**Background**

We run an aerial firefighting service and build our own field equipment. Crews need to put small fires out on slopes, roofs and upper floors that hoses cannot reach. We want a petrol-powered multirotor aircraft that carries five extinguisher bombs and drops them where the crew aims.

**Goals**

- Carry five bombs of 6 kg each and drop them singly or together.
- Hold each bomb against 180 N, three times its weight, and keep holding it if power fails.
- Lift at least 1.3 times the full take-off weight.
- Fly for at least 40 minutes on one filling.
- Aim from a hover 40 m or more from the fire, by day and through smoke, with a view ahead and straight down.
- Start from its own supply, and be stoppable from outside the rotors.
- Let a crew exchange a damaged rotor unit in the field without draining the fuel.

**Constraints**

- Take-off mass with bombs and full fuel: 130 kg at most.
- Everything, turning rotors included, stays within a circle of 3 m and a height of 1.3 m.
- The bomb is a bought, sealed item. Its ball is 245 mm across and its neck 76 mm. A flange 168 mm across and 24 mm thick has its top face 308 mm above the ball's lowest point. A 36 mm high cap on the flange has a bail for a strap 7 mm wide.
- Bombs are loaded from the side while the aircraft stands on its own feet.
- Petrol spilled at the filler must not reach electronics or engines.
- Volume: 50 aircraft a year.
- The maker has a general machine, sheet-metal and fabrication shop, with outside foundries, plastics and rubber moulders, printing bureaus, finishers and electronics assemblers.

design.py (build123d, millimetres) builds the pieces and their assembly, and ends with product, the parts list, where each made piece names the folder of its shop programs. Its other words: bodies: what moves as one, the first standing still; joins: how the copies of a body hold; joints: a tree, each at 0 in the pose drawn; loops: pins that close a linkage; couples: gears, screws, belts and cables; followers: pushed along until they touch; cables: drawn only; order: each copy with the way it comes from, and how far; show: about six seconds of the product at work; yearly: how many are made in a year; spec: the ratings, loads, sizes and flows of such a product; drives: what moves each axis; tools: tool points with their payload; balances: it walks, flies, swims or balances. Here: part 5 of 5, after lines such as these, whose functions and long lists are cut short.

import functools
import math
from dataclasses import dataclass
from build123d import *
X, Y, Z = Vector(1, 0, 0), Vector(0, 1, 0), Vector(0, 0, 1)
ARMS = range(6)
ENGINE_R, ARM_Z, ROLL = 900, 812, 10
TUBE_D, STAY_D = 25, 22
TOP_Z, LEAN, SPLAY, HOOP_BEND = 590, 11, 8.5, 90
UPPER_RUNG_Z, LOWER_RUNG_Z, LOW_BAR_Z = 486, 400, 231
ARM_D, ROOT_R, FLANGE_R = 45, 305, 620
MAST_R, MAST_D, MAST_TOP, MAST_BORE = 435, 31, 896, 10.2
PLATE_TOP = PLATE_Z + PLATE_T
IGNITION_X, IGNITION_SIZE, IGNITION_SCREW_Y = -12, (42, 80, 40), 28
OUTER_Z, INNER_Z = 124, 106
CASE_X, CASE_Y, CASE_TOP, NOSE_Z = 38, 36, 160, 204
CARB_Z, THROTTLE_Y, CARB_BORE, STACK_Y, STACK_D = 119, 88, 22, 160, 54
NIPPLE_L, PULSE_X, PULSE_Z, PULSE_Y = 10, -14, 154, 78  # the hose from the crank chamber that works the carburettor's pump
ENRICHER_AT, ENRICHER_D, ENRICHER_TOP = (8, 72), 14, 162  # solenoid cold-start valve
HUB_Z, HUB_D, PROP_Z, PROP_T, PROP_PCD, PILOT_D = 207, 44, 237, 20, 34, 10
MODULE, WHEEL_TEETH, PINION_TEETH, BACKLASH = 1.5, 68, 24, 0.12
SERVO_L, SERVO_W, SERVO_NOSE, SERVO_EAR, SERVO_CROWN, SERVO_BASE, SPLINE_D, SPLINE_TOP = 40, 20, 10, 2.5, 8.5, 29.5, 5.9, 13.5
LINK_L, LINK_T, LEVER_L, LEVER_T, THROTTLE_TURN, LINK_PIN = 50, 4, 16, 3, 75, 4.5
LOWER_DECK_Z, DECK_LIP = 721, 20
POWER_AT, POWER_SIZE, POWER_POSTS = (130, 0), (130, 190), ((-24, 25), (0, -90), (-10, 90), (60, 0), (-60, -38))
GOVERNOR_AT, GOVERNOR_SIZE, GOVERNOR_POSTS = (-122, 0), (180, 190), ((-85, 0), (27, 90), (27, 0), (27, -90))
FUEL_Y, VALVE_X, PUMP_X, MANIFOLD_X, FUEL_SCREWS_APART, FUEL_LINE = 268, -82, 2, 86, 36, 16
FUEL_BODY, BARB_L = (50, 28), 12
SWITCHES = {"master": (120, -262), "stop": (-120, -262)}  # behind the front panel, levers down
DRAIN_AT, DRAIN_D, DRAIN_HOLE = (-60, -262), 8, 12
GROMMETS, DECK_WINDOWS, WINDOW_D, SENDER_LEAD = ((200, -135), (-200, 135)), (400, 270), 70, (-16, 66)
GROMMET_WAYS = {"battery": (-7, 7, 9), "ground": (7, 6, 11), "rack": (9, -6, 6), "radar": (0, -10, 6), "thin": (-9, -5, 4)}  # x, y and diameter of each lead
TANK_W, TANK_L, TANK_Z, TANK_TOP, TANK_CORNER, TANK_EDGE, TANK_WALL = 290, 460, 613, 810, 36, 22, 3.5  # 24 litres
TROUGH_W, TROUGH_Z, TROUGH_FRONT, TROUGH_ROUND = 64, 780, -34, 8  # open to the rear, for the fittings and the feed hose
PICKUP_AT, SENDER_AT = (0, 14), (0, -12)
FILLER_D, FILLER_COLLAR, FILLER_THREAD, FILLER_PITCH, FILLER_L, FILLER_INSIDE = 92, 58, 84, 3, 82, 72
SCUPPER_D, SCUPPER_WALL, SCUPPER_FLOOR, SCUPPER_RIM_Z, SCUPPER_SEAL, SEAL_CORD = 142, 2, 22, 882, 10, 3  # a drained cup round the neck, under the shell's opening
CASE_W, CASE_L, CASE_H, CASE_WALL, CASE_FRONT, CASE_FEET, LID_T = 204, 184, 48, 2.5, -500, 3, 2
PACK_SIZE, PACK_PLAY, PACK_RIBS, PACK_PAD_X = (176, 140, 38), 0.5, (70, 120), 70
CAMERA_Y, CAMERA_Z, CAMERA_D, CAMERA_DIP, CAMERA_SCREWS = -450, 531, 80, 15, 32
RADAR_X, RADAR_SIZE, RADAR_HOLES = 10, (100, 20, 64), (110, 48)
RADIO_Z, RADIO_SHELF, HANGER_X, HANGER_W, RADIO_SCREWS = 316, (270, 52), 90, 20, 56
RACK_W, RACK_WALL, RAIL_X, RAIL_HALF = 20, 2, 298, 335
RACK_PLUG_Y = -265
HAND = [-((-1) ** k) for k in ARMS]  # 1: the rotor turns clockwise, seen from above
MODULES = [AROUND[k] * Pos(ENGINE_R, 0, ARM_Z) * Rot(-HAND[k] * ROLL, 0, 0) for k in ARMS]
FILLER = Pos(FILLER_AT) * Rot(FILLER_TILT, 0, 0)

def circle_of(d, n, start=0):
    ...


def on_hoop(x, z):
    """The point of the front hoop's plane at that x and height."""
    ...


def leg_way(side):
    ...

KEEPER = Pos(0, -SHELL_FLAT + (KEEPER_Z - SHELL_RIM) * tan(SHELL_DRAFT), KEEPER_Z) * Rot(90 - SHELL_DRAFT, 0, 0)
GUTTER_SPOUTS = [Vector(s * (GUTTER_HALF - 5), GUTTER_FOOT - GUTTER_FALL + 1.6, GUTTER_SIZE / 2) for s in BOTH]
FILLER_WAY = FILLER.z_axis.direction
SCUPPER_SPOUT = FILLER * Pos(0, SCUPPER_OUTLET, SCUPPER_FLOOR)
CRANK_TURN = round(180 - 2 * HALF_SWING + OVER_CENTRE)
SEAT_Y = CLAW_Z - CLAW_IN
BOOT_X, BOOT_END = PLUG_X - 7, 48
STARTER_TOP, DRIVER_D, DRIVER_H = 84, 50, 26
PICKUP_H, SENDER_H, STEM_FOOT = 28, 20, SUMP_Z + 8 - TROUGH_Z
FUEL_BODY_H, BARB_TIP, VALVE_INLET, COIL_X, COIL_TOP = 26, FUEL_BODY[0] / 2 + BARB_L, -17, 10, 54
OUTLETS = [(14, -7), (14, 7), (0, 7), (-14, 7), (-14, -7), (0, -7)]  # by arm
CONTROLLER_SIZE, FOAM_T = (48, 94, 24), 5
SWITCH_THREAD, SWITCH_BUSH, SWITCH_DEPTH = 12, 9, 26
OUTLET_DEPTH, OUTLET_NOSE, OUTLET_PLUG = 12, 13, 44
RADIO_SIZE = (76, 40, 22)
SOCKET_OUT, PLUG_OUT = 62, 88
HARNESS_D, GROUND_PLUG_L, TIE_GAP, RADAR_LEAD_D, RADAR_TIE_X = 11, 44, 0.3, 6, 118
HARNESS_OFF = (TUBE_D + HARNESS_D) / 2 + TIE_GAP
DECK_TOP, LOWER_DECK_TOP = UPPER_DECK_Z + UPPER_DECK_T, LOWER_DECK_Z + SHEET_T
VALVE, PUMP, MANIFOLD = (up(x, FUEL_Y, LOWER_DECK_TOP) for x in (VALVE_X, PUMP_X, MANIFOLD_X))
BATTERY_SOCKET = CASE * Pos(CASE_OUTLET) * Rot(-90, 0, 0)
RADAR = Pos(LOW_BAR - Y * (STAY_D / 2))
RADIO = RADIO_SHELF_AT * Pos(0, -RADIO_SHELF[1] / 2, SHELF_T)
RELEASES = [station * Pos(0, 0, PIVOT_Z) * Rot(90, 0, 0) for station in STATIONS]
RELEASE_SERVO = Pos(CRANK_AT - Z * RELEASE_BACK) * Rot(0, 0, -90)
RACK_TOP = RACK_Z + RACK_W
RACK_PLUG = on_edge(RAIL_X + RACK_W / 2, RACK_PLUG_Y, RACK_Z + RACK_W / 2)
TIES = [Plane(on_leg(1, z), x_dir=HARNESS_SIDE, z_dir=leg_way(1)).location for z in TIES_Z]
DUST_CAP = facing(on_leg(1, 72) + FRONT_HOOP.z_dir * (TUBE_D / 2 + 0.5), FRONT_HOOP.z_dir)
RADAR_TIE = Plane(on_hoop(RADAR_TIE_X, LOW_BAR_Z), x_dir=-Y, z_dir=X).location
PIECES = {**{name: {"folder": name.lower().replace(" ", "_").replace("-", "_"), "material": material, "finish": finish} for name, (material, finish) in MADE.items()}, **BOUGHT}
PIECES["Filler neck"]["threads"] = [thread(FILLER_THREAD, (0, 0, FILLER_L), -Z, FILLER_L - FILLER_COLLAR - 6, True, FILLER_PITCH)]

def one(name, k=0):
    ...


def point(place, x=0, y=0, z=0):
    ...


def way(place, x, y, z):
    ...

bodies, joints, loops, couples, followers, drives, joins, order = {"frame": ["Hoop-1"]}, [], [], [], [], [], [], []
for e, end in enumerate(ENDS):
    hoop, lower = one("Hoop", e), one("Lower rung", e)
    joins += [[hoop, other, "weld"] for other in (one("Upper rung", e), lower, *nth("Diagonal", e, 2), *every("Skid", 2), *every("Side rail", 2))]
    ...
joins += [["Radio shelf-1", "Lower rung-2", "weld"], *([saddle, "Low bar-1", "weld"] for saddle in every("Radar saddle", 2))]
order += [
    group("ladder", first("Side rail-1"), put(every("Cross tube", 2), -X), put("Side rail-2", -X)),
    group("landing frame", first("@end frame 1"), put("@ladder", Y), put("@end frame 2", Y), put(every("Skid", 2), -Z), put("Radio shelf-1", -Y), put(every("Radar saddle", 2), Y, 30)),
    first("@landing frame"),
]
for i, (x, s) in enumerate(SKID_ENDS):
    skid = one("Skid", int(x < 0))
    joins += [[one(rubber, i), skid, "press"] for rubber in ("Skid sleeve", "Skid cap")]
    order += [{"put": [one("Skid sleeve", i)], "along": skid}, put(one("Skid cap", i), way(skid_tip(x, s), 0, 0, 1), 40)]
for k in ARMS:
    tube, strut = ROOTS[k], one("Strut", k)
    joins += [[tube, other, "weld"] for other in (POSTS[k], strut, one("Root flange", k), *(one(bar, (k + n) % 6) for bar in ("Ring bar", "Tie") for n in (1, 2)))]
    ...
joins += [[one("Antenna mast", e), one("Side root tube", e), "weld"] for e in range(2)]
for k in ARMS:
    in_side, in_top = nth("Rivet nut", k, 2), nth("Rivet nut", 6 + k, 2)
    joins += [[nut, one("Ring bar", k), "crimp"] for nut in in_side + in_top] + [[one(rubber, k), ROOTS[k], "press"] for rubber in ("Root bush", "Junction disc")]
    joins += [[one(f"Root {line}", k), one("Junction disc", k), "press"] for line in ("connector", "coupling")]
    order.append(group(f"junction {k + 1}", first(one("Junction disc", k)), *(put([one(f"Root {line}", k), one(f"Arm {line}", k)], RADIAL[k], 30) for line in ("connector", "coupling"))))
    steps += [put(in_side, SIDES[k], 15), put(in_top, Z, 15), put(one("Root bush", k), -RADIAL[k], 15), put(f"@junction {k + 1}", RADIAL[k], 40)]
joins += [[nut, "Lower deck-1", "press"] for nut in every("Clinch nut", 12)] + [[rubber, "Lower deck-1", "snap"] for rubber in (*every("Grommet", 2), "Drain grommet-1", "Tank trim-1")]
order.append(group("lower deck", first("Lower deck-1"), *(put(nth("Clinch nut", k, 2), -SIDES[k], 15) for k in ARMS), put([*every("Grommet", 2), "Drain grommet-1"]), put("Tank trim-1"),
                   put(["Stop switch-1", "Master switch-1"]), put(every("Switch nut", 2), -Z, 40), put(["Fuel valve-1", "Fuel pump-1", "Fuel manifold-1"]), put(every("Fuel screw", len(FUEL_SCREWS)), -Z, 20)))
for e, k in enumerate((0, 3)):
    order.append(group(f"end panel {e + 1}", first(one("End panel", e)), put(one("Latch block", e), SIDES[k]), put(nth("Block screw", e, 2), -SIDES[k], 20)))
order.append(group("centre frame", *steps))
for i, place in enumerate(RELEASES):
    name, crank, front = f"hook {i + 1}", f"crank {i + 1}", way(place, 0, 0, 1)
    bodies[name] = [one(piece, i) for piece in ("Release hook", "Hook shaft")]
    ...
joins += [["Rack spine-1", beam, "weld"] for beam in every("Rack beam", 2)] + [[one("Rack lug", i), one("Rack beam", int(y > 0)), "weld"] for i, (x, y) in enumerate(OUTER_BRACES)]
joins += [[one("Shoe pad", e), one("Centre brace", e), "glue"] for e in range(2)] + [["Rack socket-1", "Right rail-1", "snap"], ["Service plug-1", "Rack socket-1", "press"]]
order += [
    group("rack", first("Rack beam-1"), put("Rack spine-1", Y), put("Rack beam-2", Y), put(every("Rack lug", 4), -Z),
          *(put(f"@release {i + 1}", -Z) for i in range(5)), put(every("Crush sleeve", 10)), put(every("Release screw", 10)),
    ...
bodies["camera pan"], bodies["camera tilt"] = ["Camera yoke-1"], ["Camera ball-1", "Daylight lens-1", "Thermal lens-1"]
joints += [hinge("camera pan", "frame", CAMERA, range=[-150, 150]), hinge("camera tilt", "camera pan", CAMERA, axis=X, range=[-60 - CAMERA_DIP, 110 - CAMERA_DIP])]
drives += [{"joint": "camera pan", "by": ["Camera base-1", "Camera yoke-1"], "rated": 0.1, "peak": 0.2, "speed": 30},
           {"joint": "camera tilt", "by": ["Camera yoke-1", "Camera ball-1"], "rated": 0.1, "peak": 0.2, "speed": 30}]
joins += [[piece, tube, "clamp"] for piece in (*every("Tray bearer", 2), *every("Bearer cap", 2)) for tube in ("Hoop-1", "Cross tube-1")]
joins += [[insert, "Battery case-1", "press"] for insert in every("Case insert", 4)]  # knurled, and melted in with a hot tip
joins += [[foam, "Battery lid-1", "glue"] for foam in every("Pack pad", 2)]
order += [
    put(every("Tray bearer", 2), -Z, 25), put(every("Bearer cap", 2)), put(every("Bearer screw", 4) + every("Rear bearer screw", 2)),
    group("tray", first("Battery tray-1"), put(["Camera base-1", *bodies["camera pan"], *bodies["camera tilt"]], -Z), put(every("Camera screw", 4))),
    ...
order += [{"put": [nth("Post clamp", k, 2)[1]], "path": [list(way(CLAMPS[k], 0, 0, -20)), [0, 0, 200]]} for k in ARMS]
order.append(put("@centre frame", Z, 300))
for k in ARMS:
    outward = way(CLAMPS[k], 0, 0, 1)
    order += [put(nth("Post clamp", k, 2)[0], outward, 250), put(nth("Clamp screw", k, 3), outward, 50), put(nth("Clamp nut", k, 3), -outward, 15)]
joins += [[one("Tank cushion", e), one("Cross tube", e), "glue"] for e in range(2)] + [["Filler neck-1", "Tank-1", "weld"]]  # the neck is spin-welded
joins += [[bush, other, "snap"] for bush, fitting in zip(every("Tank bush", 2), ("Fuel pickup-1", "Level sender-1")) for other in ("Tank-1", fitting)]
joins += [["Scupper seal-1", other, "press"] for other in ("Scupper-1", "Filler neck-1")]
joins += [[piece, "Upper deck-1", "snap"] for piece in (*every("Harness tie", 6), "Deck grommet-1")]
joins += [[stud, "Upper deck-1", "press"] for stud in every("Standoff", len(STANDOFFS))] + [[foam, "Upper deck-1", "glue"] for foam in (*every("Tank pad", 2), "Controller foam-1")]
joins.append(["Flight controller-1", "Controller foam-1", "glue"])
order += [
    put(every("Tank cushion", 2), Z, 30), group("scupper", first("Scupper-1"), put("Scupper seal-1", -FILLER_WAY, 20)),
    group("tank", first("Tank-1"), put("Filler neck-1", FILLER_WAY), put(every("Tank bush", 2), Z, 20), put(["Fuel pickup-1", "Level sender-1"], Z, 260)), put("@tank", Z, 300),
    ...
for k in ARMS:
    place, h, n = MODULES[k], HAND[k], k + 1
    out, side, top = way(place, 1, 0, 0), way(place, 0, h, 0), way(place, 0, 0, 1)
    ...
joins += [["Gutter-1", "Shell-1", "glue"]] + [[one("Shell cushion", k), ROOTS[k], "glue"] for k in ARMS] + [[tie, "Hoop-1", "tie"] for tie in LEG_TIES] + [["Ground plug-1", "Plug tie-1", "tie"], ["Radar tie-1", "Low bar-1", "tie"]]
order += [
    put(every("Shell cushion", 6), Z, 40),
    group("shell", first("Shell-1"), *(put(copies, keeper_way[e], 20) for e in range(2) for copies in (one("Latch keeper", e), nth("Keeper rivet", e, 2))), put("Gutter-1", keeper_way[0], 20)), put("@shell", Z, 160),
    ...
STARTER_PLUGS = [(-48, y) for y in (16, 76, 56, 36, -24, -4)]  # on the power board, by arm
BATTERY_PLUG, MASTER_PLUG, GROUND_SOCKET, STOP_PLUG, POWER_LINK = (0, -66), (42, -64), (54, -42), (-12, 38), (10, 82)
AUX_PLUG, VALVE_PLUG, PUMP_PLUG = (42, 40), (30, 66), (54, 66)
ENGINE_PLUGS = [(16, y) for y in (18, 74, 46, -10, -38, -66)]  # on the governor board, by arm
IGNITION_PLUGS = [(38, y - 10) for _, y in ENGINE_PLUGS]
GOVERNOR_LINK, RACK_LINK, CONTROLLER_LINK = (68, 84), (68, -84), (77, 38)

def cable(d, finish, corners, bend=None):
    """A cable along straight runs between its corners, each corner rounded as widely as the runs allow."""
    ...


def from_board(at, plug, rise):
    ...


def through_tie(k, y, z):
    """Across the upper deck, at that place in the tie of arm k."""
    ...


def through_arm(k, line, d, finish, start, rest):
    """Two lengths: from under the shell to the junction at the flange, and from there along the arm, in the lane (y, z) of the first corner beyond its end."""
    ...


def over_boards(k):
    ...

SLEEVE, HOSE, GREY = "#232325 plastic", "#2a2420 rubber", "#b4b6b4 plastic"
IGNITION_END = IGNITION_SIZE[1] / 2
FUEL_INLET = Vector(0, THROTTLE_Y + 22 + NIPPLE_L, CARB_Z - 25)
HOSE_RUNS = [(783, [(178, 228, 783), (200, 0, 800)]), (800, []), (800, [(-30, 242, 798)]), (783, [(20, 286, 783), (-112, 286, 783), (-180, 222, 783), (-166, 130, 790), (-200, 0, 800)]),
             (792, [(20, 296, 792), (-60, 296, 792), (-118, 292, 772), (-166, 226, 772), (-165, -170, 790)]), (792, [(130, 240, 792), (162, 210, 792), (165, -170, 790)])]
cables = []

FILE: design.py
for k in ARMS:
    h = HAND[k]
    local = lambda *spots: [point(MODULES[k], x, h * y, z) for x, y, z in spots]
    tap = point(MANIFOLD, *OUTLETS[k], FUEL_BODY_H + BARB_L)
    past_filler = [Vector(62, -100, 868)] if k == 5 else []
    cables += [
        *through_arm(k, "starter", 10, SLEEVE, [*from_board(POWER_AT, STARTER_PLUGS[k], 48), over_boards(k), *through_tie(k, 2.5, 3.6)],
                     [(98, 5, 7), (128, 40, -26), (102, 98, 40), (54, 62, 116), (44, 40, 176), (44, -34, 176), (21.7, -56.5, 152)]),
        *through_arm(k, "engine", 7, SLEEVE, [*from_board(GOVERNOR_AT, ENGINE_PLUGS[k], 40), *past_filler, over_boards(k), *through_tie(k, -5.8, 0.6)],
                     [(88, -8, 3), (108, 8, -30), (110, 56, -18), (96, THROTTLE_Y, 34), (LINK_L + SERVO_NOSE, THROTTLE_Y, 34)]),
        *through_arm(k, "ignition", 5, SLEEVE, [*from_board(GOVERNOR_AT, IGNITION_PLUGS[k], 34), *past_filler, over_boards(k), *through_tie(k, -3.6, -5.6)],
                     [(92, -4, -8), (92, 6, -58), (IGNITION_X + IGNITION_SIZE[0] / 2, 6, -58)]),
        *through_arm(k, "hose", 7, HOSE, [tap, (tap.X, tap.Y, HOSE_RUNS[k][0]), *HOSE_RUNS[k][1]],
                     [(88, 6, -6), (112, 26, -34), (106, 102, -14), FUEL_INLET + Vector(0, 21, -52), FUEL_INLET + Y * 21, FUEL_INLET]),
        cable(7, HOSE, local((h * PULSE_X, CASE_Y + NIPPLE_L, PULSE_Z), (h * PULSE_X, PULSE_Y - NIPPLE_L, PULSE_Z))),
        cable(3, SLEEVE, local(*((h * ENRICHER_AT[0], ENRICHER_AT[1], z) for z in (ENRICHER_TOP, 182)), (44, 40, 184), (44, -34, 184), *((12, -62, z) for z in (182, PLATE_TOP + STARTER_TOP + DRIVER_H)))),
        cable(9, SLEEVE, local((IGNITION_X + 10, -IGNITION_END, -56), (IGNITION_X + 14, -70, -56), (74, -68, -28), (96, -54, 22), (BOOT_X + 4, -6, 26), (BOOT_X, 0, OUTER_Z - BOOT_END))),
        cable(9, SLEEVE, local((IGNITION_X - 10, -IGNITION_END, -60), (IGNITION_X - 14, -70, -66), (-80, -68, -62), (-90, -58, 6), (-BOOT_X, -14, 28), (-BOOT_X, 0, INNER_Z - BOOT_END))),
        cable(4, GREY, local((IGNITION_X + IGNITION_SIZE[0] / 2, -16, -70), (72, -14, -76), (78, 44, -46), (80, 72, 6), (80, 66, 92), (38, 50, 110), (34, 44, 168), (-38, 36, 176), (-40, -14, 176), (-22, -22, 176), (-21, -21, NOSE_Z - 10))),
    ]

DOWN_AT = [Vector(x, y, 0) for x, y in GROMMETS]
CONTROLLER_TOP = DECK_TOP + FOAM_T + CONTROLLER_SIZE[2]


def downward(start, i, lead, depth):
    """From above the upper deck, through a window and a grommet of the lower deck."""
    at = DOWN_AT[i] + Vector(GROMMET_WAYS[lead][:2])
    return [*start, *(at + Z * z for z in (min(start[-1].Z, 862), LOWER_DECK_Z + 20, LOWER_DECK_Z - 10, depth))]


def from_controller(x, y, rise=22):
    return [Vector(x, y, CONTROLLER_TOP), Vector(x, y, CONTROLLER_TOP + rise)]


def to_switch(plug, name, over=()):
    """From the power board, through a front window of the upper deck."""
    x, y = SWITCHES[name]
    window = Vector(math.copysign(DECK_WINDOWS[0] / 2 - 10, x), -DECK_WINDOWS[1] / 2 - 22, 0)
    return [*from_board(POWER_AT, plug, 34), *over, window + Z * 856, window + Z * 772, (x, y, 772), (x, y, LOWER_DECK_TOP + SWITCH_DEPTH)]


def to_trough(start, lane, rest):
    """One of three leads through the upper deck's grommet, down into the tank's trough."""
    at = Vector(SENDER_LEAD) + Vector(circle_of(4, 3, 60)[lane])
    return [*start, at + Z * start[-1].Z, at + Z * rest[0].Z, *rest]


on_ties = [point(tie, HARNESS_OFF) for tie in TIES]
outlet, radar_gland, socket_end = point(BATTERY_SOCKET, z=OUTLET_PLUG), point(RADAR, RADAR_SIZE[0] / 2 + 12, -12, -4), point(RACK_PLUG, z=PLUG_OUT)
spout, valve_inlet = point(SCUPPER_SPOUT, z=-SCUPPER_WALL - BARB_L), point(VALVE, VALVE_INLET, 0, FUEL_BODY_H + BARB_L)
cables += [
    cable(9, SLEEVE, [*downward(from_board(POWER_AT, BATTERY_PLUG, 40), 0, "battery", 650), (190, -244, outlet.Z), (outlet.X, -244, outlet.Z), outlet]),
    cable(6, SLEEVE, [point(BATTERY_SOCKET, z=-OUTLET_DEPTH), point(BATTERY_SOCKET, z=(PACK_SIZE[1] - CASE_L) / 2)]),
    cable(3, SLEEVE, to_trough(from_controller(0, 38, 15), 1, [Vector(SENDER_AT) + Vector(x, 0, TROUGH_Z + SENDER_H - 5) for x in (-22, -10)]), 10),
    cable(HARNESS_D, SLEEVE, [*downward(from_board(POWER_AT, GROUND_SOCKET, 44), 0, "ground", 640), (262, -246, 616), (356, -250, 622), (408, -272, 580), on_ties[0] + leg_way(1) * 30, point(TIES[-1], HARNESS_OFF, 0, 12)]),
    cable(6, SLEEVE, [*downward(from_board(GOVERNOR_AT, RACK_LINK, 46), 0, "rack", 650), (300, -232, 624), (372, -232, 612), socket_end + Vector(24, 24, 40), socket_end + X * 24, socket_end]),
    cable(RADAR_LEAD_D, SLEEVE, [*downward(from_controller(12, -38), 0, "radar", 548), (182, -262, 544), (170, -284, 420), (164, -304, 304), (158, radar_gland.Y + 6, 268),
                                 *(point(RADAR_TIE, (STAY_D + RADAR_LEAD_D) / 2 + TIE_GAP, 0, z) for z in (36, -14)), radar_gland + X * 10, radar_gland]),
    cable(4, SLEEVE, [*downward(from_controller(0, -38), 0, "thin", 556), (140, -240, 554), (60, -262, 552), (0, -330, 560), (0, CAMERA_Y + 60, 590), (0, CAMERA_Y + 31, 590)]),
    cable(4, SLEEVE, [*downward(from_controller(-12, 38), 1, "thin", 556), (-140, 250, 550), (-110, point(RADIO).Y, 420), (-80, point(RADIO).Y, RADIO_Z + 12), point(RADIO, -RADIO_SIZE[0] / 2, 0, 10)]),
    cable(1.2, SLEEVE, [point(DUST_CAP, z=2), point(DUST_CAP, z=18), point(TIES[-1], HARNESS_OFF + 2, -16, -22), point(TIES[-1], HARNESS_OFF, -HARNESS_D / 2, -14)]),  # the dust cap's tether
    cable(4, SLEEVE, to_switch(STOP_PLUG, "stop", [(40, -108, 862)])),
    cable(7, SLEEVE, to_switch(MASTER_PLUG, "master")),
    cable(7, SLEEVE, [*from_board(POWER_AT, POWER_LINK, 52), *from_board(GOVERNOR_AT, GOVERNOR_LINK, 52)[::-1]]),
    cable(5, SLEEVE, [*from_board(GOVERNOR_AT, CONTROLLER_LINK, 46), *from_controller(-12, 0)[::-1]]),
    cable(4, SLEEVE, [*from_board(POWER_AT, AUX_PLUG, 44), *from_controller(12, 38)[::-1]]),
    *(cable(3, SLEEVE, to_trough(from_board(POWER_AT, plug, 32), lane, [Vector(x, TANK_L / 2 + 10, top.Z + 12), top + Z * 12, top]), 10)
      for plug, lane, x, top in ((VALVE_PLUG, 0, -18, point(VALVE, COIL_X, 0, COIL_TOP)), (PUMP_PLUG, 2, -10, point(PUMP, z=COIL_TOP)))),
    cable(8, HOSE, [*((x, y, TROUGH_Z + PICKUP_H) for x, y in ((0, PICKUP_AT[1] + 18), (0, FUEL_Y), (valve_inlet.X, FUEL_Y))), valve_inlet], 30),
    *(cable(8, HOSE, [point(a, BARB_TIP, 0, FUEL_LINE), point(b, -BARB_TIP, 0, FUEL_LINE)]) for a, b in ((VALVE, PUMP), (PUMP, MANIFOLD))),
    cable(DRAIN_D, HOSE, [spout, spout - FILLER_WAY * 20, (*DRAIN_AT, LOWER_DECK_Z + 30), (*DRAIN_AT, TOP_Z - 30)], 26),  # the scupper's drain
    # the gutter's drains cross the low bar outside the radar's lead, and end below the radar
    *(cable(DRAIN_D, HOSE, [*(point(KEEPER, *(at - Y * (BARB_L + 1 + drop))) for drop in (0, 240)),
                            *(on_hoop(math.copysign(185, at.X), LOW_BAR_Z) + Vector(0, -(STAY_D + DRAIN_D) / 2 - TIE_GAP, z) for z in (70, -60))]) for at in GUTTER_SPOUTS),
    *(cable(3, SLEEVE, [*from_controller(s * 16, 14), over_boards(k), *through_tie(k, -3.6, 6.9), *((s * r, 0, ARM_Z + 14.5) for r in (ROOT_R - 12, MAST_R)), (s * MAST_R, 0, MAST_TOP - 10)], 10)
      for k, s in ((3, -1), (0, 1))),
]
SERVO_LEADS = [(point(place * RELEASE_SERVO, -SERVO_NOSE, 0, 4 - SERVO_BASE), way(place, 0, 0, -1)) for place in RELEASES]
boot = point(RACK_PLUG, 0, 0, 12)
for i, (at, back) in enumerate(SERVO_LEADS):
    run = [Vector(at.X, at.Y, RACK_TOP + 10), *([Vector(RAIL_X - 18, at.Y, RACK_TOP + 10)] if i in (0, 2, 3) else []), Vector(RAIL_X - 6, RACK_PLUG_Y + 34, RACK_TOP + 10)]
    cables.append(cable(3, SLEEVE, [at, *run, Vector(boot.X, RACK_PLUG_Y, RACK_TOP + 14), boot + Z * 10]))

ROTORS, PINIONS, THROTTLES = ([f"{name} {k + 1}" for k in ARMS] for name in ("rotor", "pinion", "throttle servo"))


def running(turns, **moves):
    return {**{rotor: 360 * turns for rotor in ROTORS}, **{name.replace("_", " "): value for name, value in moves.items()}}


product = {
    "name": "Firefighting petrol hexacopter with five extinguisher bombs",
    "yearly": 50,
    "pieces": PIECES,
    "bodies": bodies,
    "joins": joins,
    "joints": joints,
    "loops": loops,
    "couples": couples,
    "followers": followers,
    "drives": drives,
    "tools": [{"on": one("Release hook", i), "at": list(point(place, 0, SEAT_Y, 0)), "payload_kg": 6} for i, place in enumerate(RELEASES)],
    "balances": True,
    "cables": cables,
    "order": order,
    "show": [
        {"move": {**running(1), **dict.fromkeys(PINIONS, -360 * WHEEL_TEETH / PINION_TEETH)}, "seconds": 1, "steady": True},
        {"move": {**running(4, camera_pan=25, camera_tilt=30), **dict.fromkeys(THROTTLES, 55)}, "seconds": 1.4, "steady": True},
        {"move": running(7, camera_pan=0, camera_tilt=60, crank_3=CRANK_TURN), "seconds": 1.4, "steady": True},
        {"move": running(9, crank_1=CRANK_TURN, crank_5=CRANK_TURN), "seconds": 1, "steady": True},
        {"move": {**running(11, crank_2=CRANK_TURN, crank_4=CRANK_TURN), **dict.fromkeys(THROTTLES, 35)}, "seconds": 1.2, "steady": True},
    ],
    "spec": {
        "grams": 91000,
        "volts": 22.2,
        "flows": [{"of": "petrol", "bar": 0.05, "in": list(point(FILLER, z=FILLER_COLLAR)), "out": [PICKUP_AT[0], PICKUP_AT[1] + 16, TROUGH_Z + PICKUP_H], "bore": 4}],  # 30 litres an hour at full power
        "loads": [
            {"in": "Tank-1", "bar": 0.05},  # vented: the petrol's own head at 3 g
            {"on": "Crankshaft-1", "newtons": 280, "way": list(way(MODULES[0], 0, 0, 1)), "at": list(point(MODULES[0], z=PROP_Z))},  # each rotor's full thrust
            {"on": "Release hook-1", "newtons": 180, "way": [0, 0, -1], "at": list(point(RELEASES[0], 0, SEAT_Y))},  # each hook holds three times its bomb
        ],
    },
}
